We supply fire protection to workshops, garages and public buildings, and want our own 9 kg ABC powder extinguisher for staff and the public.
It is a portable unit that is kept under pressure, ready for use, and refilled by our service workshops.

1. Volume is 200,000 a year. Factory cost is to be 15 euros at most, without powder and gas.
2. It holds 9 kg of powder with its nitrogen, which together need at least 10 litres inside.
3. It works at 15 bar at 20 °C and is proved at 27 bar. It must not burst below 55 bar.
4. It hangs or stands indoors or under a roof, from -30 to +60 °C.
5. Empty mass is 6 kg at most. One person carries the full unit in one hand.
6. With its hose stowed it fits our wall cabinets, which are 700 mm high, 320 mm wide and 220 mm deep inside.
7. Full or empty, it stands by itself on a slope of 5 degrees.
8. The hand that carries it also starts and stops the jet, with 200 N at most at the middle of the grip, hot or cold. Letting go stops the jet.
9. Until it is made ready, a 200 N squeeze at the same place must not set it off. Anyone must see whether it has been tampered with.
10. The hose is at least 400 mm long, stays put when the unit is carried, and comes free with one pull.
11. A full charge gives a jet for at least 15 seconds.
12. It carries the pressure gauge we stock: 25 mm across, with an M10 x 1 thread at the back.
13. Our service benches fit a cylinder neck with an M30 x 1.5 inside thread, and fill through an M14 x 1.5 inside thread in the outlet. Gas left in the unit must escape while the neck thread still holds.
14. It hangs on our wall hook, whose upright tongue is 15 mm wide and 3 mm thick.

# The design

## What the brief loads

- **Pressure.** 15 bar at 20 °C becomes 16 x 333/293 - 1 = 17.2 bar at 60 °C. The proof pressure of 27 bar governs the shell. On the 32.2 mm bore of the neck seal it lifts the valve with 2.2 kN.
- **Carrying.** 9 kg of powder and about 5.2 kg of hardware weigh 140 N.
- **Misuse.** 200 N on the locked lever, 80 mm from its pivot, is 16 N·m.

## A cylinder for the cabinet

I take 180 mm outside diameter. The lapped base rim and the rear hook bracket bring the depth to 189 mm, which leaves 31 mm for the hook. A 200 mm cylinder would leave 11 mm.

| Shell | What it takes | Verdict |
|---|---|---|
| One seamless cup and a base | 441 mm deep; blank about 590 mm, 3.3 times the diameter, so several draws | loses on press and tooling cost |
| Two deep cups, joined halfway | blanks about 2.4 times the diameter; both need redrawing | loses likewise |
| Drawn dome, rolled barrel, drawn base | dome blank about 280 mm, 1.56 times the diameter, so one draw | chosen; costs a long seam and one more girth weld |

The wall is 1.6 mm of S355 steel. Hoop stress at 27 bar is 2.7 x 89.2/1.6 = 151 MPa. At 55 bar it is 307 MPa, still under the yield of 355.

The dome butts against the barrel. A split backing ring lines up the rims and backs the weld. A joggle in the barrel's end would do the same, but has to be rolled across the long seam's bead.

## A base that stands and empties

A base dished inward would collect powder round its rim, out of reach of a central pick-up tube. I dish it outward and press five feet into it. Their flat soles put the tipping edge 51 mm from the axis. Pressure bends the base between the feet, so it is 2.5 mm thick. The siphon tube ends 13 mm above it, with a slanted foot.

## A valve that pressure keeps shut

| Valve | Force to hold it shut, hot | Verdict |
|---|---|---|
| Stem opens outward | the spring must beat about 230 N of gas | loses: a weak spring leaks |
| Stem opens inward | gas does the holding; the spring gives 35 N | chosen |

The seal meets its seat at a mean diameter of 13 mm. At 60 °C gas and spring resist with 228 + 35 = 263 N. The stem lies 15 mm from the lever's pivot and the hand 80 mm, which gives 49 N; the slope of the lever's pad raises this to about 60 N before friction.

The stem moves 4.9 mm. The lever's toes then land on the valve body, long before the spring is solid. The open throat leaves 79 mm² round the stem, and the 7 mm jet 38 mm², so the jet and the equal bores of the hose fittings set the flow.

## Lock, handle and refill

A 4 mm pin passes through both cheeks of lever and handle. Its eyes lie 25 mm from the pivot, so the misuse load puts 640 N on it, shared by two sides. The pinned lever stands 1 mm clear of the stem, and play in the holes takes up about 0.4 mm of that, so it can't open the valve. A bought seal, whose cord breaks at 50 N, shows tampering.

The handle is held by the lever's rivet and hooks under a tail of the valve body. Carrying the full unit loads the tail with about 270 N and the rivet with 130 N.

The neck seal leaves its seat after about three turns of unscrewing. Gas then blows out of a side hole while four turns still hold.

## Pieces, materials and processes

At 200,000 a year, dies and moulds pay. Turning is kept for pieces with threads or seals.

| Piece | Material | Process | What it asks of the shape |
|---|---|---|---|
| Barrel | S355, 1.6 mm | roll, weld seam | one thickness |
| Dome, base | S355, 1.6 and 2.5 mm | blank, draw, trim | round knuckles; neck hole pierced last |
| Backing ring | S355, 1.6 mm | roll, swage one edge | open split |
| Neck ring | S235 | turn from thick tube, drill | thick wall between thread and weld |
| Lugs (2) | DC01, 1.5 mm | progressive die | feet that lie on the shell |
| Valve body | brass CW617N, nickel plated | hot forge, machine | 3° draft; stock on sealing faces |
| Stem | brass C360 | turn | groove and lead-ins |
| Seat seal | NBR | vulcanise on the stem | flash off the sealing cone |
| Spring | stainless 304 | coil | closed ends |
| Tube adapter | PA6 | mould, cut threads | straight pull, even walls |
| Siphon tube | PVC | cut extruded tube, thread | one section |
| Gauge filter | bronze | press, sinter | plain plug |
| Lever, handle | S355, 2 mm | blank, form, pierce | round corners |
| Safety pin | stainless 304 | bend wire | open radii |
| Hose fittings (2) | 11SMnPb30, nickel plated | turn hexagon bar | one part for both ends |
| Ferrules (2) | DC01, nickel plated | draw, crimp | thin ductile wall |
| Nozzle | acetal | mould, tap | two cores that meet at the jet |
| Hose clip | PP | mould | barb formed through a window |

Bought: gauge, O-rings, braided EPDM hose, rivet and tamper seal. The cost limit decides for plain steel with powder coat instead of a stainless shell, and for a forged valve body instead of one cut from solid.

## Order of assembly

1. Weld the clip's lug to the barrel. Spring the backing ring into the dome and tack it opposite its split; weld on the neck ring and the hook's lug.
2. Hold the barrel's end round, push the dome on with the split over the long seam, and weld. Weld on the base. Proof test, dry and coat, with the neck masked.
3. Put the greased stem and spring into the valve from below; add adapter, neck O-ring and tube.
4. Hook on the handle, add the lever and set the rivet.
5. Fit filter and gauge. Turn the gauge back until its dial is upright; thread locker holds it.
6. Fill the powder, screw in the valve, charge through the outlet, fit pin and seal, and test for leaks.
7. Snap the clip into its lug. Crimp the hose on its fittings, add the nozzle, screw the hose into the valve and snap it into the clip.

## Check against the brief

| Need | Verdict |
|---|---|
| 1 Cost | not costed; drawn, rolled, forged and moulded parts serve it, but must be priced against 15 euros before release |
| 2 Room | met: 8.6 L in the barrel, 1.9 in the dome, 0.9 in the base, 11.4 L in all against 10 |
| 3 Pressure | barrel met: 151 MPa at proof against a yield of 355, bursts at 470 x 1.6/89.2 = 8.4 MPa, or 84 bar against 55; dome, base, welds and neck to be tested |
| 4 Temperature | to be tested; NBR seals, the PP clip and the PVC tube are the doubts at -30 °C, and need colder grades if they fail |
| 5 Mass | met: 5.15 kg empty against 6; carried full, the valve's tail sees about 31 MPa of bending stress, and its brass yields at about 150 |
| 6 Cabinet | met: 612 high, about 280 wide, 189 deep, in 700 x 320 x 220 |
| 7 Slope | met: 51 mm against a centre of mass about 280 mm up gives about 10° when empty, where 5° is asked; lower centre when full |
| 8 Squeeze | met by sum: about 60 N of the 200 before friction; to be tested with a dry stem. On letting go, spring and gas push the stem shut; that it seals on powder, and in the cold, is still to be tested |
| 9 Lock | met by sum: about 127 MPa of bending in the pin, whose wire yields at 450; the seal shows tampering |
| 10 Hose | length met: 530 mm, over the 400; hold and release to be tested |
| 11 Jet time | to be tested; a smaller jet core would slow the flow |
| 12 Gauge | met: M10 x 1 port, with room for the 25 mm case |
| 13 Refill | met: M30 x 1.5 and M14 x 1.5; vents with four turns left |
| 14 Hook | met: 17 x 5 mm opening |

Weak spots; the nose tab and the girth weld stay open, the rest I accept:

- The easy squeeze costs travel: the lever's end moves about 55 mm for 4.9 mm at the stem.
- With the pin out, the lever's nose tab is its upper stop. I estimate that it yields if the lever is pulled up with more than about 165 N. It needs a stronger tab, or the buyer's answer on the pull to expect.
- The girth weld is unbacked over the ring's 6 mm split, so the rims must butt tightly there. Weld sections and burst tests must prove this spot before release.
- The ring is meant to rub: it closes as it enters the barrel.
- The hollow feet keep a little powder, and the unit works upright only.

design.py (build123d, millimetres) builds the pieces and their assembly, and ends with product, the parts list, where each made piece names the folder of its shop programs. Its other words: bodies: what moves as one, the first standing still; joins: how the copies of a body hold; joints: a tree, each at 0 in the pose drawn; after: joints that move first; holds_by: the pair that keeps a setting, or hand, or load; flexible: thin and springy; stops: copies that meet at the end of a range; followers: pushed along until they touch; springs: their two ends; cables: drawn only; order: each copy with the way it comes from, and how far; show: about six seconds of the product at work; set: formed after fitting; comes_out: pulls right out; in_place: wound, tied or threaded where it sits; yearly: how many are made in a year; spec: the ratings, loads, sizes and flows of such a product. Part 1 of 2:

FILE: design.py
"""Stored-pressure powder fire extinguisher, 9 kg, 15 bar."""
from functools import cache
from math import acos, asin, atan2, cos, degrees, hypot, radians, sin, sqrt, tan

from build123d import *


# Cylinder; heights from the floor
SHELL_R = 90
WALL = 1.6  # 151 MPa at the test pressure of 27 bar; it bursts at 84 bar or more
BASE_WALL = 2.5  # thicker, since pressure bends it between the feet
CROWN_R, KNUCKLE_R = 150, 25
SHELL_APEX, SHELL_TOP, SHELL_RIM = 498, 496, 54.7
DOME_RIM = 406  # a seamless shell is too deep for the press: a drawn dome is welded to a rolled barrel, whose long seam lies at the back
BACKING_H, BACKING_FREE_D = 16, 184
BACKING_ARC = 356  # its split lies over the root bead of the barrel's seam, and lets it close into a small barrel
BACKING_LEAD_L, BACKING_LEAD_IN, BACKING_BEND_R = 4, 20, 6  # its lower edge is swaged to a cone that finds the bore of a barrel that is out of round
BASE_CROWN_R, BASE_KNUCKLE_R, BASE_APEX, BASE_RIM = 190, 36, 2, 58
STEP_Z, STEP_H, LAP_PLAY = 50.5, 3.5, 0.25  # the base's rim is stepped out to lap the shell; the weld's bead is not drawn
FEET, FOOT_CIRCLE_R, FOOT_R, FOOT_BLEND = 5, 50, 21, 10
SOLE_R, SOLE_EDGE_R = 12, 5  # flat under each foot, so that even the empty unit stands on a slope of 10 degrees
NECK_D, NECK_TOP = 45, 514
NECK_HOLE_D, NECK_SPIGOT_L = 36, 6
NECK_THREAD, PITCH = 30, 1.5  # M30 x 1.5; all threads but the gauge's have this pitch
NECK_MOUTH_D, NECK_MOUTH_L, NECK_LEAD_IN = 34, 5.5, 20  # the mouth clears the O-ring, and a cone leads it into its seat
NECK_RECESS_D, NECK_RECESS_L = 32.2, 12.5  # seat of O-ring 27 x 3
VENT_D, VENT_SINK_D, VENT_DROP, VENT_ANGLE = 2, 3, 5, 24  # above the O-ring: gas that is left blows off here after three of the valve's eight turns
LUG_T, BEND_R = 1.5, 1
LUG_H, LUG_GAP, LUG_SLOT, LUG_FOOT, LUG_FOOT_ANGLE = 20, 5, 17, 10, 10
CLIP_LUG_Z = 73
HANGER_LUG_Z = 425  # takes a wall hook with a tongue of 15 x 3

# Valve body; heights from the top of the neck
DRAFT, STOCK, LEAD_IN = 3, 1, 30
FLANGE_D, FLANGE_T = 46, 3
BELLY_D, BELLY_TOP, COLUMN_D = 26, 12.5, 21
SPIGOT_L, LAND_D, GROOVE_D, GROOVE_W = 24, 31.8, 27.4, 4.2
VENT_SLOT_W = 3  # along the thread, so that gas reaches the vent though powder packs the turns
DECK_X0, DECK_X1, DECK_Z0, DECK_Z1, DECK_W = -22, 17, 25.5, 30.5, 28
TAIL_X, TAIL_Z, TAIL_W, HOOK_PLAY = 26, 26.5, 13, 0.6  # hooks over the handle's web, with room for the tolerances
RIB_X, RIB_W, GAUGE_WEB_W = -21.5, 14, 34
EAR_R, EAR_W, GUIDE_BOSS_D, GUIDE_TOP = 6.5, 15.5, 12, 52.5
OUTLET_X, OUTLET_Z, OUTLET_D = -31, 24, 20
PORT_THREAD, RUN_OUT = 14, 2.5  # M14 x 1.5 in valve and nozzle; the tap passes the fitting, and the hole the tap, by the run-out
PORT_MOUTH_D, PORT_RECESS_D, PORT_RECESS_L, OUTLET_BORE = 15.8, 14.6, 4, 8  # lead-in and seat of O-ring 11 x 2
ADAPTER_THREAD, ADAPTER_TAP_L = 20, 17.5  # M20 x 1.5
CHAMBER_D, SEAT_Z, SEAT_L, THROAT_D, THROAT_TOP = 18.5, 13.5, 2, 11, 27.5
GUIDE_D, GUIDE_MOUTH_D = 7, 8.2  # a cone leads the stem's O-ring in
GAUGE_X, GAUGE_Y, GAUGE_Z, GAUGE_BOSS_D = -11, -26, 14, 15
GAUGE_THREAD, GAUGE_PITCH, GAUGE_TAP_L, GAUGE_PORT_L = 10, 1, 13, 14.5  # M10 x 1
GAUGE_MOUTH_D, GAUGE_RECESS_D, GAUGE_RECESS_L = 11.6, 10.6, 4.5  # lead-in and seat of O-ring 8 x 1.5; ring and land stay in the seat with the gauge backed off a full turn
FILTER_D, FILTER_L, FILTER_SEAT_L, FILTER_GRIP = 7, 5.5, 3.5, 0.08  # pressed in, and captive behind the gauge's post
SENSE_D, SENSE_START, SENSE_WAY, SENSE_L = 2, 11.5, (0.24, 1, -0.18), 15  # drilling from gauge port to chamber

# Lever, handle and pin; heights from the top of the neck
PIVOT_X, PIVOT_Z, PIN_X, PIN_Z = -15, 37.5, 9, 45
RIVET_D, RIVET_GRIP, PIN_D, EYE_D = 4, 26, 4, 4.5
SHEET, EDGE_R, COAT = 2, 3.5, 0.08
LEVER_W, LEVER_TRAVEL = 25.4, 21
LASH = 1  # between stem and pinned lever, so that no play or tolerance holds the valve open
NOSE_X, NOSE_Z, NOSE_R, LEVER_KINK, LEVER_SLOPE = -26, 44.5, 5, (14, 71.5), 26
LEVER_GRIP_L, LEVER_GRIP_SLOPE = 100, 14
PAD_X, PAD_L, PAD_W, PAD_R, PAD_SLOPE = -8, 8, 3, 6, 14  # pressed into the web; it lies square to the stem in mid-stroke, so that the stem doesn't cock
SEAM_X, SEAM_Z = -23, 48  # the corners between the nose tab and the cheeks are open up to here
LEVER_HEEL, LEVER_CROOK, LEVER_RIM_SLOPE = (-21.5, 31.2), (23.5, 62.5), 16.5
LEVER_TOE_R = 29.5  # from the rivet to the toes, which land on the deck at full stroke
HANDLE_W, HANDLE_KINK_X, DRAIN_D = 20.4, 42, 3
HANDLE_GRIP_L, HANDLE_SLOPE, HANDLE_TIP_L, HANDLE_TIP_SLOPE = 65, 16.5, 5, 30
HANDLE_RIM = [(-21.5, 44), (-9, 44), (3, 51.5), (12, 51.5), (18.5, 45.5), (33, 40), (104, 18.5), (117, 12.5), (130, 1)]
SEAL_HOLE_X, SEAL_HOLE_D = 29.5, 4
PIN_TIP_Y, PIN_PULL, PIN_POINT = -21, 40, 1.5  # the point lifts the sagging lever's eye into line
PIN_SHANK, PIN_BEND_R, PIN_RING_R = 38.5, 6, 13
PIN_LEG, PIN_GAP = 4, 0.2  # the wire's end lies against the shank and closes the ring, so that the seal's cord can't slip out

# Inside the valve
STEM_D, WAIST_D, WAIST_TOP = 6.95, 4.5, 30.5
STEM_GROOVE_D, STEM_GROOVE_Z, STEM_GROOVE_W = 4.6, 41, 2.1  # for O-ring 4.5 x 1.5
HEAD_D, HEAD_Z, HEAD_T, PILOT_D, PILOT_L = 15, 9.5, 2, 9.6, 3
SEAL_BORE, SEAL_D, SEAL_T, SEAL_SQUEEZE, COLLAR_D, COLLAR_T = 6, 14.5, 4.5, 0.6, 9.5, 1.2
SPRING_D, SPRING_WIRE, SPRING_COILS, SPRING_L, SPRING_FREE = 13, 1.5, 7, 34, 42.5
ADAPTER_D, ADAPTER_L, ADAPTER_NOSE_L, ADAPTER_BORE, ADAPTER_WEB = 21.5, 31, 15, 10.5, 2.5
ADAPTER_RIB_D, ADAPTER_RIB_W, ADAPTER_RIBS = 25, 2, 6
RELIEF_D, RELIEF_L, POCKET_D = 17.8, 2.5, 13.6
TUBE_D, TUBE_WALL, TUBE_FOOT, TUBE_MITRE, TUBE_TAP_L = 16, 2, 22, 30, 25  # M16 x 1.5
TUBE_PILOT_D, TUBE_PILOT_L, TUBE_THREAD_L = 14, 5, 21
SLEEVE_D, SLEEVE_L = 16.2, 8  # the socket's plain mouth steadies the tube below its thread

# Gauge; lengths from its shoulder
GAUGE_D, GAUGE_L = 25, 13
GAUGE_POST_L, GAUGE_HEX, GAUGE_HEX_L, GAUGE_GROOVE_D, GAUGE_GROOVE_W = 11.5, 14, 4, 8.2, 2.1
DIAL_D, DIAL_Z, DIAL_T, WINDOW_T, BEZEL = 23, 9, 0.5, 1, 1.5
HUB_Y, HUB_D, ARBOR_D, SCALE_R, SCALE_TICKS = -7, 3.6, 1.2, (8, 15), (-45, -14, 0, 14, 45)
DIAL_HOLE, DIAL_HOLE_D = (-3.3, -1.5), 1.6

# Hose
HOSE_D, HOSE_BORE, HOSE_X = 17, 10, -111.5
HOSE_CURVE = [(-90, 527), (-123, 486), (-143.5, 380), (-128.5, 256), (-113.5, 160)]
FITTING_AF, FITTING_HEX_L = 19, 4
FITTING_L, FITTING_NECK_D, FITTING_NECK_L, FITTING_BORE = 18, 11.4, 3, 7
TAIL_L, TAIL_D, BARB_D, BARB_L, BARBS = 21, 11, 12, 4, 4
LOCK_RING_D, LOCK_RING_L, LOCK_GROOVE_W = 13, 1.2, 1.3  # the crimp closes the ferrule's hole behind this ring
FERRULE_D, FERRULE_L, FERRULE_T, FERRULE_R, FERRULE_HOLE = 19.4, 23, 1, 2.5, 11.4
CRIMP_AF, CRIMP_FLATS = 18.2, 8  # squeezes the hose's wall by 22%
NOZZLE_TOP, NOZZLE_L, NOZZLE_D, NOZZLE_TIP_D = 66.5, 50, 19.2, 18
GRIP_D, GRIP_L, GRIP_RIBS, GRIP_RIB_H, GRIP_CONE_L = 24, 14, 40, 0.6, 6
JET_D, JET_L, MOUTH_D = 7, 3, 14.4  # the jet and the fittings' bores meter the powder
CLIP_H, CLIP_W, CLIP_T, CLIP_TOP_T, CLIP_BACK = 24, 28, 2, 3.5, 9.5
JAW_BORE, JAW_GAP, JAW_FLARE = 18.85, 16.8, 25  # the jaws spring on the ferrule's corners
LIP_BORE, LIP_H = 15.8, 2.5  # a lip above the ferrule bites the hose's rubber, so that a jolt can't slide it down
TONGUE_W, TONGUE_T, TONGUE_BARB, TONGUE_NOSE = 11, 3, 0.8, 3
CLIP_RIB_Y, CLIP_PLAY, CLIP_END_PLAY = 6.5, 0.15, 0.6
MOULD_DRAFT = 0.6
CORD_D = 2
LOCK = (6.6, 10, 7)  # the tamper seal's lock, inside the handle
SEAL_TAIL = [(31.5, -2, 12), (38.5, -3, -2), (41, 1.5, -3), (39, 5.5, 1), (33, 8, 10), (22.5, 12.5, 21)]


def along(start, length, angle):
    """The point at a length and angle from start."""
    return start[0] + length * cos(radians(angle)), start[1] + length * sin(radians(angle))


def slope(angle):
    return tan(radians(angle))


# Sizes that follow from those above
PAD_Z = LEVER_KINK[1] + (PAD_X - LEVER_KINK[0]) * slope(LEVER_SLOPE) - SHEET / cos(radians(LEVER_SLOPE))
PAD_OFFSET = (PAD_Z - PIVOT_Z) * cos(radians(PAD_SLOPE)) - (PAD_X - PIVOT_X) * sin(radians(PAD_SLOPE))


def under_pad(turn):
    """Height of the centre of the stem's round tip when it touches the pad of the turned lever."""
    return PIVOT_Z + (PAD_OFFSET - STEM_D / 2) / cos(radians(PAD_SLOPE - turn)) - PIVOT_X * slope(PAD_SLOPE - turn)


def on_deck(width):
    """Height at which the coated cheeks of a channel of that width meet the deck, which has draft."""
    return DECK_Z1 - (width / 2 - SHEET) * slope(DRAFT) + COAT


STEM_TIP = under_pad(0) - LASH
STROKE = STEM_TIP - under_pad(LEVER_TRAVEL)
LEVER_TOE = along((PIVOT_X, PIVOT_Z), LEVER_TOE_R, LEVER_TRAVEL - degrees(asin((PIVOT_Z - on_deck(LEVER_W)) / LEVER_TOE_R)))
NOSE = (PIVOT_X - NOSE_X, NOSE_Z - PIVOT_Z)
LEVER_LIFT = degrees(atan2(NOSE[1], NOSE[0]) + asin((PIVOT_Z - OUTLET_Z - OUTLET_D / 2) / hypot(*NOSE)))
GUIDE_MOUTH_Z = THROAT_TOP + (THROAT_D - GUIDE_MOUTH_D) / 2 * slope(31)
NECK_SEAT_Z = -NECK_MOUTH_L - (NECK_MOUTH_D - NECK_RECESS_D) / 2 / slope(NECK_LEAD_IN)
GROOVE_TOP = GROOVE_W - NECK_RECESS_L
HOSE_END = FITTING_HEX_L + LOCK_GROOVE_W + LOCK_RING_L
WEB_Z = TAIL_Z - HOOK_PLAY
HANDLE_KINK = (HANDLE_KINK_X, WEB_Z - SHEET)
HANDLE_DROOP = along(HANDLE_KINK, HANDLE_GRIP_L, -HANDLE_SLOPE)
HANDLE_TIP = along(HANDLE_DROOP, HANDLE_TIP_L, -HANDLE_TIP_SLOPE)
DRAIN = along(HANDLE_TIP, DRAIN_D, -HANDLE_TIP_SLOPE)
HANDLE_HOLES = [(SEAL_HOLE_D, Plane((SEAL_HOLE_X, 0, WEB_Z))), (DRAIN_D, Plane((DRAIN[0], 0, DRAIN[1]), z_dir=(slope(HANDLE_TIP_SLOPE), 0, 1)))]
SEAL_Z = HEAD_Z + HEAD_T
SPRING_Z = HEAD_Z - SPRING_L
POCKET_Z = SPRING_Z + SPIGOT_L
TUBE_TOP = NECK_TOP + SPRING_Z - ADAPTER_WEB
BACKING_R = SHELL_R - WALL
LUG_TURN = radians(LUG_FOOT_ANGLE)
BRIDGE_X = SHELL_R + LUG_GAP
CLIP_TOP = CLIP_LUG_Z + LUG_H + CLIP_TOP_T
PIN_BEND = degrees(acos((PIN_BEND_R + (PIN_D + PIN_GAP) / 2) / (PIN_BEND_R + PIN_RING_R)))
PIN_RING_ARC = 180 + 2 * PIN_BEND
OUTLET = Plane((OUTLET_X, 0, OUTLET_Z), z_dir=(-1, 0, 0), x_dir=(0, 0, 1))
GAUGE = Plane((GAUGE_X, GAUGE_Y, GAUGE_Z), z_dir=(0, -1, 0), x_dir=(1, 0, 0))
VENT = Plane((*along((0, 0), NECK_D / 2, -90 - VENT_ANGLE), -VENT_DROP), z_dir=along((0, 0), 1, -90 - VENT_ANGLE))
SENSE = Plane((GAUGE_X, GAUGE_Y + SENSE_START, GAUGE_Z), z_dir=SENSE_WAY)
ON_FLOOR = (Align.CENTER, Align.CENTER, Align.MIN)
HANGING = (Align.CENTER, Align.CENTER, Align.MAX)


def outline(points):
    """A face through corners (u, v), or (u, v, radius) where they are round."""
    with BuildSketch() as face:
        Polygon(*[p[:2] for p in points], align=None)
        for u, v, radius in (p for p in points if len(p) == 3):
            fillet(face.vertices().sort_by_distance((u, v, 0))[0], radius)
    return face.sketch


def turned(points):
    """The solid that an outline of radii and heights makes about Z."""
    with BuildPart() as solid:
        with BuildSketch(Plane.XZ):
            add(outline(points))
        revolve(axis=Axis.Z)
    return solid.part


@cache
def dome_form(inset):
    """The dome's outside, or the room that lies inset within it."""
    r, crown, top, centre = SHELL_R - inset, CROWN_R - inset, SHELL_TOP - inset, SHELL_APEX - CROWN_R
    corner, flat = (r, centre + sqrt(crown**2 - r**2)), (sqrt(crown**2 - (top - centre) ** 2), top)
    with BuildPart() as form:
        with BuildSketch(Plane.XZ) as side:
            with BuildLine():
                Polyline(flat, (0, top), (0, DOME_RIM - 10), (r, DOME_RIM - 10), corner)
                RadiusArc(flat, corner, crown)
            make_face()
            fillet(side.vertices().group_by(Axis.X)[-1].sort_by(Axis.Y)[-1], KNUCKLE_R - inset)
        revolve(axis=Axis.Z)
    return form.part


def make_dome():
    with BuildPart() as dome:
        add(dome_form(0))
        add(dome_form(WALL), mode=Mode.SUBTRACT)
        split(bisect_by=Plane.XY.offset(DOME_RIM))
        with Locations((0, 0, SHELL_TOP)):
            Hole(NECK_HOLE_D / 2, 2 * WALL)
    return dome.part


def backing_form(inset):
    """The backing ring's outside, or the room that lies inset within it."""
    r, knee = BACKING_R - inset, BACKING_LEAD_L + inset * slope(BACKING_LEAD_IN / 2)
    floor, top = inset - 2 * WALL, BACKING_H + 2 * WALL
    return turned([(0, floor), (r - (knee - floor) * slope(BACKING_LEAD_IN), floor), (r, knee, BACKING_BEND_R - inset), (r, top), (0, top)])


def make_backing_ring():
    with BuildPart() as ring:
        with BuildSketch(Plane.XZ):
            Rectangle(SHELL_R, BACKING_H, align=Align.MIN)
        revolve(axis=Axis.Z, revolution_arc=BACKING_ARC)
        add(backing_form(0), mode=Mode.INTERSECT)
        add(backing_form(WALL), mode=Mode.SUBTRACT)
    return ring.part


def make_barrel():
    with BuildPart() as barrel:
        Cylinder(SHELL_R, DOME_RIM - SHELL_RIM, align=ON_FLOOR)
        Hole(SHELL_R - WALL)
    return barrel.part


@cache
def base_form(inset):
    """The base's outside, or the room that lies inset within it."""
    r, crown, centre, step = SHELL_R - inset, BASE_CROWN_R - inset, BASE_APEX + BASE_CROWN_R, BASE_WALL + LAP_PLAY
    apex, corner = (0, centre - crown), (r, centre - sqrt(crown**2 - r**2))
    z = STEP_Z + inset * step / STEP_H / 2
    with BuildPart() as form:
        with BuildSketch(Plane.XZ) as side:
            with BuildLine():
                Polyline(corner, (r, z), (r + step, z + STEP_H), (r + step, BASE_RIM + 10), (0, BASE_RIM + 10), apex)
                RadiusArc(corner, apex, crown)
            make_face()
            fillet(side.vertices().sort_by_distance(corner)[0], BASE_KNUCKLE_R - inset)
        revolve(axis=Axis.Z)
        with PolarLocations(FOOT_CIRCLE_R, FEET, start_angle=180), Locations((0, 0, sqrt(FOOT_R**2 - SOLE_R**2))):
            Sphere(FOOT_R - inset, rotation=(90, 0, 90))
        fillet(form.edges(Select.NEW), FOOT_BLEND + inset)
        split(bisect_by=Plane.XY.offset(inset))
        fillet(form.edges().filter_by_position(Axis.Z, inset - 0.1, inset + 0.1), SOLE_EDGE_R - inset)
    return form.part


def make_base():
    with BuildPart() as base:
        add(base_form(0))
        add(base_form(BASE_WALL), mode=Mode.SUBTRACT)
        split(bisect_by=Plane.XY.offset(BASE_RIM), keep=Keep.BOTTOM)
    return base.part


def make_neck_ring():
    r, bore, recess, mouth = NECK_D / 2, NECK_THREAD / 2, NECK_RECESS_D / 2, NECK_MOUTH_D / 2
    spigot, h = NECK_HOLE_D / 2 - LAP_PLAY, NECK_TOP - SHELL_TOP
    with BuildPart() as ring:
        add(turned([(bore, -h - NECK_SPIGOT_L), (spigot, -h - NECK_SPIGOT_L), (spigot, -h), (r, -h), (r, -0.5), (r - 0.5, 0), (mouth + 0.5, 0), (mouth, -0.5),
                    (mouth, -NECK_MOUTH_L), (recess, NECK_SEAT_Z), (recess, -NECK_RECESS_L), (bore, -NECK_RECESS_L)]))
        with Locations(VENT):
            CounterSinkHole(VENT_D / 2, VENT_SINK_D / 2, r - bore, counter_sink_angle=90)
    return ring.part


def lug_line():
    """Corners of one half of the lug's inner face, from the middle of the bridge to the tip of a foot."""
    side = LUG_SLOT / 2
    root = ((SHELL_R - side * sin(LUG_TURN)) / cos(LUG_TURN), side)
    return [(BRIDGE_X, 0), (BRIDGE_X, side), root, along(root, LUG_FOOT, 90 + LUG_FOOT_ANGLE)]


def make_lug():
    middle, corner, root, tip = lug_line()
    knee = (root[0] + LUG_T * tan(radians(45) - LUG_TURN / 2), root[1] + LUG_T)
    with BuildPart() as lug:
        with BuildSketch():
            add(outline([middle, (*corner, BEND_R), (*root, BEND_R + LUG_T), tip, along(tip, LUG_T, LUG_FOOT_ANGLE), (*knee, BEND_R),
                         (BRIDGE_X + LUG_T, corner[1] + LUG_T, BEND_R + LUG_T), (BRIDGE_X + LUG_T, 0)]))
            mirror(about=Plane.XZ)
        extrude(amount=LUG_H)
    return lug.part


def forged_pad(points, width, both=True):
    """A pad that stands out from the forging's parting plane, with draft and round edges."""
    with BuildPart() as pad:
        with BuildSketch(Plane.XZ):
            add(outline([(*p, 2)[:3] for p in points]))
        extrude(amount=width / 2, taper=DRAFT)
        fillet(pad.edges().group_by(Axis.Y)[0], 1)
        if both:
            mirror(about=Plane.XZ)
    return pad.part


def forged_round(d, z0, z1):
    """A round that lies in the parting plane; its ends have draft, and reach z0 and z1 at the rim."""
    lean = d / 2 * slope(DRAFT)
    with BuildPart() as boss:
        with BuildSketch(Plane.YZ):
            Polygon((0, z0 - lean), (d, z0 + lean), (d, z1 - lean), (0, z1 + lean), (-d, z1 - lean), (-d, z0 + lean), align=None)
        extrude(amount=d, both=True)
        Cylinder(d / 2, 2 * (z1 - z0 + d), mode=Mode.INTERSECT)
    return boss.part

@cache
def body_forging():
    """The valve body as forged, with stock on the spigot, the flange and both ports."""
    guide, belly, column = GUIDE_BOSS_D / 2, BELLY_D / 2, COLUMN_D / 2
    with BuildPart() as body:
        add(forged_round(LAND_D + 2 * STOCK, -SPIGOT_L - STOCK, 0))
        add(forged_round(FLANGE_D + 2 * STOCK, -STOCK, FLANGE_T))
        add(turned([(0, FLANGE_T - 0.5), (belly + 3.5, FLANGE_T - 0.5), (belly, FLANGE_T + 2, 2), (belly, BELLY_TOP + 1, 4), (column, BELLY_TOP + 4, 2), (column, DECK_Z1 - 2), (guide, DECK_Z1 - 1),
                    (guide, GUIDE_TOP - guide * slope(DRAFT), 1), (0, GUIDE_TOP)]))
        with Locations(OUTLET):
            add(forged_round(OUTLET_D, OUTLET_X + 2, STOCK))
        with Locations(GAUGE):
            add(turned([(0, GAUGE_Y + 3), (GAUGE_BOSS_D / 2 - GAUGE_Y * slope(DRAFT), GAUGE_Y + 3), (GAUGE_BOSS_D / 2, STOCK, 1), (0, STOCK)]))
        add(forged_pad([(GAUGE_X - 5, 1), (GAUGE_X + 5, 1), (GAUGE_X + 5, GAUGE_Z), (GAUGE_X - 5, GAUGE_Z)], GAUGE_WEB_W, both=False))
        add(forged_pad([(RIB_X, 1), (0, 1), (0, OUTLET_Z), (RIB_X, OUTLET_Z)], RIB_W))
        add(forged_pad([(DECK_X0, DECK_Z0), (DECK_X1, DECK_Z0), (DECK_X1, DECK_Z1), (DECK_X0, DECK_Z1)], DECK_W))
        add(forged_pad([(0, TAIL_Z), (TAIL_X, TAIL_Z), (TAIL_X, DECK_Z1 + 1), (0, DECK_Z1 + 4)], TAIL_W))
        add(forged_pad([(PIVOT_X - EAR_R, DECK_Z0 + 1), (3, DECK_Z0 + 1), (3, PIVOT_Z + EAR_R), (PIVOT_X - EAR_R, PIVOT_Z + EAR_R, EAR_R)], EAR_W))
    return body.part


def ring_seat(mouth, recess, depth):
    """The room of an O-ring's seat below z = 0, with its lead-in."""
    return [(0, 0), (mouth / 2, 0), (recess / 2, (recess - mouth) / 2 / slope(LEAD_IN)), (recess / 2, -depth)]


def make_valve_body():
    thread, chamber, throat, guide = ADAPTER_THREAD / 2, CHAMBER_D / 2, THROAT_D / 2, GUIDE_D / 2
    major, groove, land, flange, mouth = NECK_THREAD / 2, GROOVE_D / 2, LAND_D / 2, FLANGE_D / 2, GUIDE_MOUTH_D / 2
    gauge, port_core, port_l = GAUGE_THREAD / 2, (PORT_THREAD - PITCH) / 2, FITTING_L + 2 * RUN_OUT
    with BuildPart() as body:
        add(body_forging())
        # spigot, O-ring groove and flange
        add(turned([(0, -SPIGOT_L), (major - 1, -SPIGOT_L), (major, 1 - SPIGOT_L), (major, -NECK_RECESS_L), (groove, -NECK_RECESS_L), (groove, GROOVE_TOP), (land, GROOVE_TOP),
                    (land, 0), (flange, 0), (flange, FLANGE_T + 1.5), (FLANGE_D, FLANGE_T + 1.5), (FLANGE_D, -2 * SPIGOT_L), (0, -2 * SPIGOT_L)]), mode=Mode.SUBTRACT)
        with BuildSketch(Plane.XZ.offset(groove + 0.1)):
            SlotArc(Edge.make_line((0, -SPIGOT_L), (0, -NECK_RECESS_L)), VENT_SLOT_W)
        extrude(amount=major - groove, mode=Mode.SUBTRACT)
        # adapter thread, chamber, seat, throat and stem guide
        add(turned([(0, -SPIGOT_L), (thread, -SPIGOT_L), (thread, ADAPTER_TAP_L - SPIGOT_L), (chamber, ADAPTER_TAP_L - SPIGOT_L), (chamber, SEAT_Z),
                    (throat + SEAT_L, SEAT_Z), (throat, SEAT_Z + SEAT_L), (throat, THROAT_TOP), (mouth, GUIDE_MOUTH_Z),
                    (guide, GUIDE_MOUTH_Z + (mouth - guide) / slope(LEAD_IN)), (guide, GUIDE_TOP), (0, GUIDE_TOP)]), mode=Mode.SUBTRACT)
        with Locations(OUTLET):
            Cylinder(OUTLET_D, 3 * STOCK, align=ON_FLOOR, mode=Mode.SUBTRACT)
            add(turned([*ring_seat(PORT_MOUTH_D, PORT_RECESS_D, PORT_RECESS_L), (port_core, -PORT_RECESS_L), (port_core, -port_l), (0, -port_l - port_core * slope(20))]), mode=Mode.SUBTRACT)
            Hole(PORT_THREAD / 2, FITTING_L + RUN_OUT)
            Hole(OUTLET_BORE / 2, -OUTLET_X - 2)
        with Locations(GAUGE):
            Cylinder(GAUGE_BOSS_D / 2 + STOCK, 3 * STOCK, align=ON_FLOOR, mode=Mode.SUBTRACT)
            add(turned([*ring_seat(GAUGE_MOUTH_D, GAUGE_RECESS_D, GAUGE_RECESS_L), (0, -GAUGE_RECESS_L)]), mode=Mode.SUBTRACT)
            Hole(gauge, GAUGE_TAP_L)
            Hole(gauge - GAUGE_PITCH / 2, GAUGE_PORT_L)
            Hole(FILTER_D / 2, GAUGE_PORT_L + FILTER_SEAT_L)
        with Locations(SENSE):
            Cylinder(SENSE_D / 2, SENSE_L, align=ON_FLOOR, mode=Mode.SUBTRACT)
        with Locations(Plane.XZ * Pos(PIVOT_X, PIVOT_Z)):
            Cylinder(RIVET_D / 2 + 0.05, DECK_W, mode=Mode.SUBTRACT)
    return body.part


def make_stem():
    r, waist, groove, collar, pilot = STEM_D / 2, WAIST_D / 2, STEM_GROOVE_D / 2, COLLAR_D / 2, PILOT_D / 2
    top = SEAL_Z + SEAL_T
    with BuildPart() as stem:
        add(turned([(0, HEAD_Z - PILOT_L), (pilot - 0.5, HEAD_Z - PILOT_L), (pilot, HEAD_Z - PILOT_L + 0.5), (pilot, HEAD_Z), (HEAD_D / 2, HEAD_Z), (HEAD_D / 2, SEAL_Z),
                    (SEAL_BORE / 2, SEAL_Z), (SEAL_BORE / 2, top), (collar, top), (collar, top + COLLAR_T), (waist, top + COLLAR_T + collar - waist),
                    (waist, WAIST_TOP - 3), (r, WAIST_TOP), (r, STEM_GROOVE_Z), (groove, STEM_GROOVE_Z), (groove, STEM_GROOVE_Z + STEM_GROOVE_W),
                    (r, STEM_GROOVE_Z + STEM_GROOVE_W), (r, STEM_TIP), (0, STEM_TIP)]))
        with Locations((0, 0, STEM_TIP)):
            Sphere(r, arc_size1=0, align=ON_FLOOR)
    return stem.part


def make_seat_seal():
    cone = SEAT_Z + SEAT_L + THROAT_D / 2 + SEAL_SQUEEZE - SEAL_Z  # radius plus height along its 45 degree face
    return turned([(SEAL_BORE / 2, 0), (SEAL_D / 2, 0), (SEAL_D / 2, cone - SEAL_D / 2, 0.5), (cone - SEAL_T, SEAL_T, 0.5), (SEAL_BORE / 2, SEAL_T)])


def make_spring():
    with BuildPart() as spring:
        Cylinder(SPRING_D / 2, SPRING_L, align=ON_FLOOR)
        Hole(SPRING_D / 2 - SPRING_WIRE)
    return spring.part


@cache
def adapter_moulding():
    """The tube adapter as moulded, before its threads are cut."""
    lean, core, sleeve = slope(MOULD_DRAFT), (TUBE_D - PITCH) / 2 - 0.05, SLEEVE_D / 2
    floor, step = POCKET_Z - ADAPTER_WEB, SLEEVE_L - ADAPTER_L
    with BuildPart() as adapter:
        with BuildSketch():
            Circle(ADAPTER_D / 2)
            with PolarLocations(0, ADAPTER_RIBS, start_angle=90):
                Rectangle(ADAPTER_RIB_D / 2, ADAPTER_RIB_W, align=(Align.MIN, Align.CENTER))
        extrude(amount=-ADAPTER_L, taper=MOULD_DRAFT)
        Cone(ADAPTER_THREAD / 2 + 0.2 + ADAPTER_NOSE_L * lean, ADAPTER_THREAD / 2 + 0.2, ADAPTER_NOSE_L, align=ON_FLOOR)
        add(turned([(0, ADAPTER_NOSE_L), (POCKET_D / 2 + (ADAPTER_NOSE_L - POCKET_Z) * lean, ADAPTER_NOSE_L), (POCKET_D / 2, POCKET_Z, 0.3), (ADAPTER_BORE / 2, POCKET_Z),
                    (ADAPTER_BORE / 2, floor), (core, floor, 0.2), (core + (floor - step) * lean, step), (sleeve, step), (sleeve + SLEEVE_L * lean, -ADAPTER_L),
                    (0, -ADAPTER_L)]), mode=Mode.SUBTRACT)
    return adapter.part


def make_adapter():
    major, relief = ADAPTER_THREAD / 2, RELIEF_D / 2
    with BuildPart() as adapter:
        add(adapter_moulding())
        add(turned([(relief, 0), (ADAPTER_D, 0), (ADAPTER_D, ADAPTER_NOSE_L), (major - 1, ADAPTER_NOSE_L), (major, ADAPTER_NOSE_L - 1), (major, RELIEF_L), (relief, RELIEF_L)]), mode=Mode.SUBTRACT)
        with Locations((0, 0, -ADAPTER_L)):
            Cylinder(TUBE_D / 2, TUBE_TAP_L, align=ON_FLOOR, mode=Mode.SUBTRACT)
    return adapter.part


def make_siphon_tube():
    r, bore, pilot = TUBE_D / 2, TUBE_D / 2 - TUBE_WALL, TUBE_PILOT_D / 2
    with BuildPart() as tube:
        add(turned([(bore, 0), (pilot, 0), (pilot, -TUBE_PILOT_L), (r, pilot - r - TUBE_PILOT_L), (r, -TUBE_TOP), (bore, -TUBE_TOP)]))
        split(bisect_by=Plane((0, 0, TUBE_FOOT - TUBE_TOP), z_dir=(-slope(TUBE_MITRE), 0, 1)))
    return tube.part


def make_filter():
    with BuildPart() as plug:
        Cylinder((FILTER_D + FILTER_GRIP) / 2, FILTER_L, align=ON_FLOOR)
    return plug.part


def channel_form(side, width, tip, tip_slope, inset):
    """A pressed channel with a round, closed tip: its outside, or the room that lies inset within it."""
    with BuildPart() as form:
        with BuildSketch(Plane.XZ):
            add(outline(side))
            offset(amount=-inset)
        extrude(amount=width, both=True)
        with BuildSketch(Plane((tip[0], 0, tip[1]), x_dir=(1, 0, slope(tip_slope)), z_dir=(-slope(tip_slope), 0, 1))):
            SlotCenterPoint((-150, 0), (0, 0), width - 2 * inset)
        extrude(amount=150, both=True, mode=Mode.INTERSECT)
        fillet(form.edges().sort_by_distance((tip[0], width, tip[1])).filter_by(GeomType.CIRCLE)[0], EDGE_R - inset)
    return form.part


@cache
def lever_form(inset):
    tip = along(LEVER_KINK, LEVER_GRIP_L, LEVER_GRIP_SLOPE)
    nose, end = (NOSE_X, LEVER_KINK[1] + (NOSE_X - LEVER_KINK[0]) * slope(LEVER_SLOPE)), along(tip, 50, LEVER_GRIP_SLOPE)
    r = PAD_R + inset
    with BuildPart() as pad:
        with Locations((-PAD_R - r, 0, SHEET - inset)):
            Box(PAD_R + PAD_L + 2 * r, PAD_W + 2 * r, 2 * r, align=(Align.MIN, Align.CENTER, Align.MIN))
        fillet(pad.edges() - pad.edges().group_by(Axis.Z)[-1], r)
    with BuildPart() as form:
        add(channel_form([(NOSE_X, 20), (end[0], 20), end, (*LEVER_KINK, 25), (*nose, NOSE_R)], LEVER_W, tip, LEVER_GRIP_SLOPE, inset))
        add(Location((PAD_X, 0, PAD_Z), (0, -PAD_SLOPE, 0)) * pad.part, mode=Mode.SUBTRACT)
        fillet(form.edges(Select.NEW), EDGE_R - inset)
    return form.part


def pierce_eyes():
    """Punches for the rivet and the safety pin."""
    with BuildPart() as punches:
        with BuildSketch(Plane.XZ), Locations((PIVOT_X, PIVOT_Z), (PIN_X, PIN_Z)):
            Circle(EYE_D / 2)
        extrude(amount=LEVER_W, both=True)
    return punches.part


def seam_line(side):
    """The notch at one corner of the lever's nose, seen from the front."""
    tab, out = side * (LEVER_W / 2 - EDGE_R), side * (LEVER_W / 2 + 0.2)
    return [(tab, NOSE_Z - 0.2), (out, NOSE_Z - 0.2), (out, SEAM_Z), (tab, SEAM_Z, 1)]


def make_lever():
    rim = along(LEVER_CROOK, 130, LEVER_RIM_SLOPE)
    with BuildPart() as lever:
        add(lever_form(0))
        add(lever_form(SHEET), mode=Mode.SUBTRACT)
        with BuildSketch(Plane.XZ):
            add(outline([(*LEVER_HEEL, 6), (PIVOT_X + 1, LEVER_HEEL[1]), (*LEVER_TOE, 1), (*LEVER_CROOK, 3), rim, (rim[0], 120),
                         (2 * NOSE_X, 120), (2 * NOSE_X, NOSE_Z), (LEVER_HEEL[0], NOSE_Z, 0.8)]))
        extrude(amount=LEVER_W, both=True, mode=Mode.INTERSECT)
        with BuildSketch(Plane.YZ.offset(SEAM_X)):
            add([outline(seam_line(side)) for side in (-1, 1)])
        extrude(amount=NOSE_X - SEAM_X, dir=(1, 0, 0), mode=Mode.SUBTRACT)
        add(pierce_eyes(), mode=Mode.SUBTRACT)
    return lever.part


@cache
def handle_form(inset):
    end = along(HANDLE_TIP, 70, -HANDLE_TIP_SLOPE)
    side = [(-30, HANDLE_KINK[1]), (*HANDLE_KINK, 25), (*HANDLE_DROOP, 25), end, (end[0], 60), (-30, 60)]
    return channel_form(side, HANDLE_W, HANDLE_TIP, -HANDLE_TIP_SLOPE, inset)


def make_handle():
    foot, web = on_deck(HANDLE_W), DECK_X1 + 1
    with BuildPart() as handle:
        add(handle_form(0))
        add(handle_form(SHEET), mode=Mode.SUBTRACT)
        with BuildSketch(Plane.XZ):
            add(outline([(HANDLE_RIM[0][0], foot + 1, 2), (PIN_X, foot), (web, foot, 1), (web, -20), (HANDLE_RIM[-1][0], -20), *[(*p, 6) for p in HANDLE_RIM[::-1]]]))
        extrude(amount=HANDLE_W, both=True, mode=Mode.INTERSECT)
        add(pierce_eyes(), mode=Mode.SUBTRACT)
        for d, place in HANDLE_HOLES:
            with Locations(place):
                Hole(d / 2, 3 * SHEET)
    return handle.part


def make_rivet():
    with BuildPart() as rivet:
        Cylinder(RIVET_D / 2, RIVET_GRIP, align=HANGING)
        with BuildSketch(Plane.XZ):
            with BuildLine():
                Polyline((0, 2.4), (0, 0), (3.5, 0))
                TangentArc((0, 2.4), (3.5, 0), tangent=(1, 0))
            make_face()
        mirror(revolve(axis=Axis.Z), about=Plane.XY.offset(-RIVET_GRIP / 2))
    return rivet.part


def make_safety_pin():
    with BuildPart() as pin:
        with BuildLine():
            shank = Line((0, 0), (0, PIN_SHANK))
            crook = JernArc(shank @ 1, shank % 1, PIN_BEND_R, PIN_BEND)
            ring = JernArc(crook @ 1, crook % 1, PIN_RING_R, -PIN_RING_ARC)
            back = JernArc(ring @ 1, ring % 1, PIN_BEND_R, PIN_BEND)
            PolarLine(back @ 1, PIN_LEG, -90)
        with BuildSketch(Plane.XZ):
            Circle(PIN_D / 2)
        sweep()
        chamfer(pin.faces().filter_by(GeomType.PLANE).edges(), PIN_POINT)
    return pin.part


def make_tamper_seal():
    """The seal's lock, and the tail that hangs from it through the handle."""
    lock = (SEAL_HOLE_X, 0, WEB_Z)
    with BuildPart() as seal:
        with BuildLine():
            tail = Spline(lock, *SEAL_TAIL, tangents=((0, 0, -1), (-0.6, 0.3, 0.7)), tangent_scalars=(1, 1))
        with BuildSketch(Plane(lock, z_dir=tail % 0)):
            Circle(CORD_D / 2)
        sweep()
        with Locations(lock):
            Box(*LOCK, align=ON_FLOOR)
    return seal.part


def make_gauge_case():
    r, bore, post = GAUGE_D / 2, DIAL_D / 2, GAUGE_THREAD / 2
    land, groove, top = GAUGE_RECESS_D / 2 - 0.1, GAUGE_GROOVE_D / 2, GAUGE_GROOVE_W - GAUGE_RECESS_L
    with BuildPart() as case:
        add(turned([(0, GAUGE_HEX_L), (r, GAUGE_HEX_L, 1.5), (r, GAUGE_L, 0.8), (r - BEZEL, GAUGE_L), (r - BEZEL, GAUGE_L - 1), (bore, GAUGE_L - 1),
                    (bore, GAUGE_L - 1 - WINDOW_T), (bore - 0.4, GAUGE_L - 1 - WINDOW_T), (bore - 0.4, DIAL_Z + DIAL_T), (bore, DIAL_Z + DIAL_T),
                    (bore, DIAL_Z), (bore - 1, DIAL_Z), (bore - 1, GAUGE_HEX_L + 1), (0, GAUGE_HEX_L + 1)]))
        with BuildSketch():
            RegularPolygon(GAUGE_HEX / 2, 6, major_radius=False)
        extrude(amount=GAUGE_HEX_L)
        add(turned([(0, 0), (land, 0), (land, top), (groove, top), (groove, -GAUGE_RECESS_L), (post, -GAUGE_RECESS_L), (post, -GAUGE_POST_L), (0, -GAUGE_POST_L)]))
    return case.part


def make_gauge_dial():
    with BuildPart() as dial:
        Cylinder(DIAL_D / 2, DIAL_T, align=ON_FLOOR)
        with BuildSketch(Plane((0, HUB_Y, DIAL_T))):
            for angle in SCALE_TICKS:
                with Locations(Rot(0, 0, angle) * Pos(0, sum(SCALE_R) / 2)):
                    Rectangle(0.5, SCALE_R[1] - SCALE_R[0])
            for radius in SCALE_R:
                SlotArc(Edge.make_circle(radius, start_angle=90 + SCALE_TICKS[0], end_angle=90 + SCALE_TICKS[-1]), 0.6)
        extrude(amount=-0.2, mode=Mode.SUBTRACT)
        with Locations((0, HUB_Y, DIAL_T)):
            Hole(ARBOR_D / 2 + 0.05)
        with Locations(DIAL_HOLE):
            Hole(DIAL_HOLE_D / 2)
    return dial.part


def make_gauge_pointer():
    with BuildPart() as pointer:
        with BuildSketch(Plane.XY.offset(0.1)):
            Circle(HUB_D / 2)
            Rectangle(0.7, SCALE_R[1], align=(Align.CENTER, Align.MIN))
        extrude(amount=0.4)
        add(turned([(0, 0.1), (ARBOR_D / 2, 0.1), (ARBOR_D / 2, -DIAL_T - 0.1), (HUB_D / 2, -DIAL_T - 0.1), (HUB_D / 2, -2), (0, -2)]))
    return pointer.part


def make_gauge_window():
    with BuildPart() as window:
        Cylinder(DIAL_D / 2, WINDOW_T, align=ON_FLOOR)
    return window.part


def tail_line():
    """The fitting's barbed tail, from its tip to the lock ring."""
    root, tip = TAIL_D / 2, FITTING_HEX_L + TAIL_L
    roots = [tip - k * BARB_L for k in range(1, BARBS + 1)]
    return [(root - 0.5, tip), *[p for z in roots for p in ((BARB_D / 2, z + 1.3), (BARB_D / 2, z + 1), (root, z + 0.5), (root, z))], (root, HOSE_END)]

def make_hose_fitting():
    bore, major, neck, flat = FITTING_BORE / 2, PORT_THREAD / 2, FITTING_NECK_D / 2, FITTING_AF / 2
    land, top, root, ring = PORT_RECESS_D / 2 - 0.1, FITTING_NECK_L - PORT_RECESS_L, TAIL_D / 2, LOCK_RING_D / 2
    with BuildPart() as fitting:
        add(turned([(bore, -FITTING_L), (major - 1, -FITTING_L), (major, 1 - FITTING_L), (major, -PORT_RECESS_L), (neck, -PORT_RECESS_L), (neck, top), (land, top), (land, 0),
                    (flat, 0), (flat + 2, 2 * slope(30)), (flat + 2, FITTING_HEX_L - 2 * slope(30)), (flat, FITTING_HEX_L), (root, FITTING_HEX_L),
                    (root, HOSE_END - LOCK_RING_L), (ring, HOSE_END - LOCK_RING_L), (ring, HOSE_END), *tail_line()[::-1], (bore, FITTING_HEX_L + TAIL_L)]))
        with BuildSketch():
            RegularPolygon(flat, 6, major_radius=False)
        extrude(amount=2 * TAIL_L, both=True, mode=Mode.INTERSECT)
    return fitting.part


def cup_form(d, length, inset):
    """A round cup's outside, or the room that lies inset within it."""
    r = d / 2 - inset
    return turned([(0, inset), (r, inset, FERRULE_R - inset), (r, length), (0, length)])


def ferrule_form(inset):
    """The crimped ferrule's outside, or the room that lies inset within it."""
    with BuildPart() as form:
        add(cup_form(FERRULE_D, FERRULE_L, inset))
        with BuildSketch():
            RegularPolygon(CRIMP_AF / 2 - inset, CRIMP_FLATS, major_radius=False, rotation=180 / CRIMP_FLATS)
        extrude(amount=FERRULE_L, mode=Mode.INTERSECT)
    return form.part


def make_ferrule():
    with BuildPart() as ferrule:
        add(ferrule_form(0))
        add(ferrule_form(FERRULE_T), mode=Mode.SUBTRACT)
        Hole(FERRULE_HOLE / 2)
    return ferrule.part


def make_hose():
    start = Vector(OUTLET_X - HOSE_END, 0, NECK_TOP + OUTLET_Z)
    with BuildPart() as hose:
        with BuildLine():
            top = Line(start, (OUTLET_X - FITTING_HEX_L - FERRULE_L - 1, 0, start.Z))
            bow = Spline(top @ 1, *[(x, 0, z) for x, z in HOSE_CURVE], (HOSE_X, 0, CLIP_TOP), tangents=((-1, 0, 0), (0, 0, -1)), tangent_scalars=(1, 1))
            Line(bow @ 1, (HOSE_X, 0, NOZZLE_TOP + HOSE_END))
        with BuildSketch(Plane(start, z_dir=top % 0)):
            Circle(HOSE_D / 2)
            Circle(HOSE_BORE / 2, mode=Mode.SUBTRACT)
        sweep()
    return hose.part


@cache
def nozzle_moulding():
    """The nozzle as moulded, before its port is cut."""
    root, core, lean = GRIP_D / 2 - GRIP_RIB_H, (PORT_THREAD - PITCH) / 2 - 0.05, slope(MOULD_DRAFT)
    floor = FITTING_L + 2 * RUN_OUT
    with BuildPart() as nozzle:
        with BuildSketch():
            Polygon(*[along((0, 0), root + GRIP_RIB_H * (k % 4 < 2), 90 * k / GRIP_RIBS) for k in range(4 * GRIP_RIBS)], align=None)
        extrude(amount=-GRIP_L, taper=MOULD_DRAFT)
        add(turned([(0, -GRIP_L), (root - 0.4, -GRIP_L), (NOZZLE_D / 2, -GRIP_L - GRIP_CONE_L, 10), (NOZZLE_TIP_D / 2, -NOZZLE_L, 0.8), (0, -NOZZLE_L)]))
        add(turned([*ring_seat(PORT_MOUTH_D, PORT_RECESS_D, PORT_RECESS_L)[:3], (PORT_RECESS_D / 2 - PORT_RECESS_L * lean, -PORT_RECESS_L),
                    (core + (floor - PORT_RECESS_L) * lean, -PORT_RECESS_L), (core, -floor, 0.8), (JET_D / 2, -floor - 1), (JET_D / 2, -floor - JET_L),
                    (core, -floor - JET_L - 1, 1), (MOUTH_D / 2, -NOZZLE_L), (0, -NOZZLE_L)]), mode=Mode.SUBTRACT)
    return nozzle.part


def make_nozzle():
    with BuildPart() as nozzle:
        add(nozzle_moulding())
        Hole(PORT_THREAD / 2, FITTING_L + RUN_OUT)
    return nozzle.part


# The hose clip, about the hose's axis; z = 0 is its top
CLIP_SHELL, CLIP_BRIDGE = -HOSE_X - SHELL_R, -HOSE_X - BRIDGE_X
TONGUE_X = CLIP_BRIDGE + CLIP_PLAY
BARB_Z = -CLIP_TOP_T - LUG_H - CLIP_END_PLAY


def clip_window():
    """The room of the mould's blade that forms the tongue's barb."""
    with BuildPart() as blade:
        with BuildSketch():
            with Locations((TONGUE_X, 0)):
                Rectangle(3, TONGUE_W + 0.6, align=(Align.MAX, Align.CENTER))
        extrude(amount=BARB_Z, taper=MOULD_DRAFT)
    return blade.part


def make_hose_clip():
    bore, half, wall, rib_x = JAW_BORE / 2, CLIP_W / 2, CLIP_BACK + CLIP_T + 0.2, CLIP_BRIDGE - LUG_T - CLIP_PLAY
    throat = (-sqrt(bore**2 - (JAW_GAP / 2) ** 2), JAW_GAP / 2)
    lean = CLIP_H * slope(MOULD_DRAFT)
    with BuildPart() as clip:
        with BuildSketch():
            add(outline([(CLIP_BACK - 2, 0), (CLIP_BACK - 2, 6), (CLIP_BACK, 8.5, 1.5), (CLIP_BACK, half, 1.5), (CLIP_BRIDGE + 1, half), (CLIP_BRIDGE + 1, half - CLIP_T),
                         (wall, half - CLIP_T, 0.6), (wall, CLIP_RIB_Y + 1.5, 0.6), (rib_x, CLIP_RIB_Y + 1.5), (rib_x, CLIP_RIB_Y), (wall, CLIP_RIB_Y, 0.6), (wall, 0)]))
            mirror(about=Plane.XZ)
        extrude(amount=-CLIP_H, taper=MOULD_DRAFT)
        Cone(bore + CLIP_T - lean, bore + CLIP_T, CLIP_H, align=HANGING, rotation=(0, 0, 180))
        add(turned([(0, 0), (LIP_BORE / 2, 0), (LIP_BORE / 2 + 0.3, -LIP_H), (bore, -LIP_H), (bore + (CLIP_H - LIP_H) * slope(MOULD_DRAFT), -CLIP_H), (0, -CLIP_H)]), mode=Mode.SUBTRACT)
        with BuildSketch():
            add(outline([(0, 0), along(throat, 2, -JAW_FLARE), along(throat, bore, 180 - JAW_FLARE), (-2 * bore, 0)]))
            mirror(about=Plane.XZ)
        extrude(amount=-CLIP_H, taper=-MOULD_DRAFT, mode=Mode.SUBTRACT)
        with BuildSketch():
            with Locations((CLIP_BACK + 1, 0)):
                Rectangle(CLIP_SHELL - CLIP_BACK - 1.8, CLIP_W + 0.6, align=(Align.MIN, Align.CENTER))
        extrude(amount=-CLIP_TOP_T, taper=MOULD_DRAFT)
        add(clip_window(), mode=Mode.SUBTRACT)
        with BuildSketch(Plane.XZ):
            back = TONGUE_X + TONGUE_T
            add(outline([(TONGUE_X, 0), (TONGUE_X - lean, BARB_Z), (TONGUE_X - lean - TONGUE_BARB, BARB_Z), (TONGUE_X - lean - TONGUE_BARB, BARB_Z - 0.5),
                         (TONGUE_X + 0.5, BARB_Z - TONGUE_NOSE), (back - 2 * lean, BARB_Z - TONGUE_NOSE), (back, 0)]))
        tongue = extrude(amount=TONGUE_W, both=True, mode=Mode.PRIVATE)
        with BuildSketch():
            Rectangle(4 * CLIP_SHELL, TONGUE_W)
        add(tongue & extrude(amount=BARB_Z - TONGUE_NOSE, taper=MOULD_DRAFT, mode=Mode.PRIVATE))
    return clip.part


def make_o_ring(bore, cord):
    with BuildPart() as ring:
        Torus((bore + cord) / 2, cord / 2)
    return ring.part


if __name__ == "__main__":
    valve = Pos(0, 0, NECK_TOP)
    gauge = valve * GAUGE.location
    hose_ends = [valve * OUTLET.location, Pos(HOSE_X, 0, NOZZLE_TOP)]
    lug, fitting, ferrule, port_ring = make_lug(), make_hose_fitting(), make_ferrule(), make_o_ring(11, 2)
    assembly = Compound(children=[
        Location((0, 0, SHELL_RIM), (0, 0, 90)) * make_barrel(),  # Barrel-1
        Location() * make_dome(),  # Dome-1
        Location((0, 0, DOME_RIM - BACKING_H / 2), (0, 0, 270 - BACKING_ARC / 2)) * make_backing_ring(),  # Backing ring-1
        Rot(0, 0, 90) * make_base(),  # Base-1
        valve * make_neck_ring(),  # Neck ring-1
        Location((0, 0, CLIP_LUG_Z), (0, 0, 180)) * lug,  # Lug-1
        Location((0, 0, HANGER_LUG_Z), (0, 0, 90)) * lug,  # Lug-2
        valve * make_valve_body(),  # Valve body-1
        valve * Pos(0, 0, GROOVE_TOP - GROOVE_W / 2) * make_o_ring(27, 3),  # Neck O-ring-1
        valve * make_stem(),  # Stem-1
        valve * Pos(0, 0, STEM_GROOVE_Z + STEM_GROOVE_W / 2) * make_o_ring(4.5, 1.5),  # Stem O-ring-1
        valve * Pos(0, 0, SEAL_Z) * make_seat_seal(),  # Seat seal-1
        valve * Pos(0, 0, SPRING_Z) * make_spring(),  # Spring-1
        valve * Pos(0, 0, -SPIGOT_L) * make_adapter(),  # Tube adapter-1
        Pos(0, 0, TUBE_TOP) * make_siphon_tube(),  # Siphon tube-1
        gauge * Pos(0, 0, -GAUGE_PORT_L - FILTER_SEAT_L) * make_filter(),  # Filter-1
        gauge * Pos(0, 0, GAUGE_GROOVE_W / 2 - GAUGE_RECESS_L) * make_o_ring(8, 1.5),  # Gauge O-ring-1
        gauge * make_gauge_case(),  # Gauge case-1
        gauge * Pos(0, 0, DIAL_Z) * make_gauge_dial(),  # Gauge dial-1
        gauge * Location((0, HUB_Y, DIAL_Z + DIAL_T), (0, 0, SCALE_TICKS[-1])) * make_gauge_pointer(),  # Gauge pointer-1
        gauge * Pos(0, 0, GAUGE_L - 1 - WINDOW_T) * make_gauge_window(),  # Gauge window-1
        valve * make_handle(),  # Handle-1
        valve * make_lever(),  # Lever-1
        valve * Location((PIVOT_X, -RIVET_GRIP / 2, PIVOT_Z), (90, 0, 0)) * make_rivet(),  # Rivet-1
        valve * Pos(PIN_X, PIN_TIP_Y, PIN_Z) * make_safety_pin(),  # Safety pin-1
        valve * make_tamper_seal(),  # Tamper seal-1
        Location() * make_hose(),  # Hose-1
        *[end * fitting for end in hose_ends],  # Hose fitting
        *[end * Pos(0, 0, FITTING_HEX_L) * ferrule for end in hose_ends],  # Ferrule
        *[end * Pos(0, 0, FITTING_NECK_L / 2 - PORT_RECESS_L) * port_ring for end in hose_ends],  # Fitting O-ring
        hose_ends[1] * make_nozzle(),  # Nozzle-1
        Pos(HOSE_X, 0, CLIP_TOP) * make_hose_clip(),  # Hose clip-1
    ])

RED, SEAL_RED = "#cf2a24 paint", "#e0362c plastic"
GAUGE_UNIT = "extinguisher pressure gauge 25 mm, 0 to 28 bar, M10 x 1 back entry"


def thread(male, d, start, end, place=Plane.XY, pitch=PITCH):
    return {"male": male, "d": d, "pitch": pitch, "from": list(place.from_local_coords((0, 0, start))), "to": list(place.from_local_coords((0, 0, end)))}


def at(x, y, z):
    """A point of the valve, in the product's frame."""
    return [x, y, NECK_TOP + z]


product = {
    "name": "Powder fire extinguisher, 9 kg",
    "yearly": 200000,
    "pieces": {
        "Barrel": {"folder": "barrel", "material": "structural steel S355", "finish": RED},
        "Dome": {"folder": "dome", "material": "structural steel S355", "finish": RED},
        "Backing ring": {"folder": "backing_ring", "material": "structural steel S355", "finish": "steel"},  # slit from the barrel's coil
        "Base": {"folder": "base", "material": "structural steel S355", "finish": RED},
        "Neck ring": {"folder": "neck_ring", "material": "mild steel S235", "finish": RED,
                      "threads": [thread(False, NECK_THREAD, -NECK_RECESS_L, SHELL_TOP - NECK_TOP - NECK_SPIGOT_L)]},
        "Lug": {"folder": "lug", "material": "steel DC01", "finish": RED},
        "Valve body": {"folder": "valve_body", "material": "brass CW617N", "finish": "nickel",
                       "threads": [thread(True, NECK_THREAD, -SPIGOT_L, -NECK_RECESS_L), thread(False, ADAPTER_THREAD, -SPIGOT_L, ADAPTER_TAP_L - SPIGOT_L),
                                   thread(False, PORT_THREAD, -PORT_RECESS_L, -FITTING_L - RUN_OUT, OUTLET), thread(False, GAUGE_THREAD, -GAUGE_RECESS_L, -GAUGE_TAP_L, GAUGE, GAUGE_PITCH)]},
        "Stem": {"folder": "stem", "material": "brass C360", "finish": "brass"},
        "Seat seal": {"folder": "seat_seal", "material": "rubber NBR", "finish": "black rubber"},
        "Spring": {"folder": "spring", "material": "stainless steel 304", "finish": "stainless steel"},
        # the shop's moulds have no unscrewing cores, so the threads of adapter and nozzle are cut after moulding
        "Tube adapter": {"folder": "tube_adapter", "material": "PA6", "finish": "white plastic",
                         "threads": [thread(True, ADAPTER_THREAD, RELIEF_L, ADAPTER_NOSE_L), thread(False, TUBE_D, SLEEVE_L - ADAPTER_L, TUBE_TAP_L - ADAPTER_L)]},
        "Siphon tube": {"folder": "siphon_tube", "material": "PVC", "finish": "dark grey plastic", "threads": [thread(True, TUBE_D, -TUBE_PILOT_L, -TUBE_THREAD_L)]},
        "Filter": {"folder": "filter", "material": "sintered bronze", "finish": "bronze"},
        "Handle": {"folder": "handle", "material": "structural steel S355", "finish": RED},
        "Lever": {"folder": "lever", "material": "structural steel S355", "finish": RED},
        "Safety pin": {"folder": "safety_pin", "material": "stainless steel 304", "finish": "stainless steel"},  # cold-drawn wire, yield 450 MPa
        "Hose fitting": {"folder": "hose_fitting", "material": "free-cutting steel 11SMnPb30", "finish": "nickel", "threads": [thread(True, PORT_THREAD, -PORT_RECESS_L, -FITTING_L)]},
        "Ferrule": {"folder": "ferrule", "material": "steel DC01", "finish": "nickel", "set": True},
        "Nozzle": {"folder": "nozzle", "material": "acetal (POM)", "finish": "#23459c plastic", "threads": [thread(False, PORT_THREAD, -PORT_RECESS_L, -FITTING_L - RUN_OUT)]},
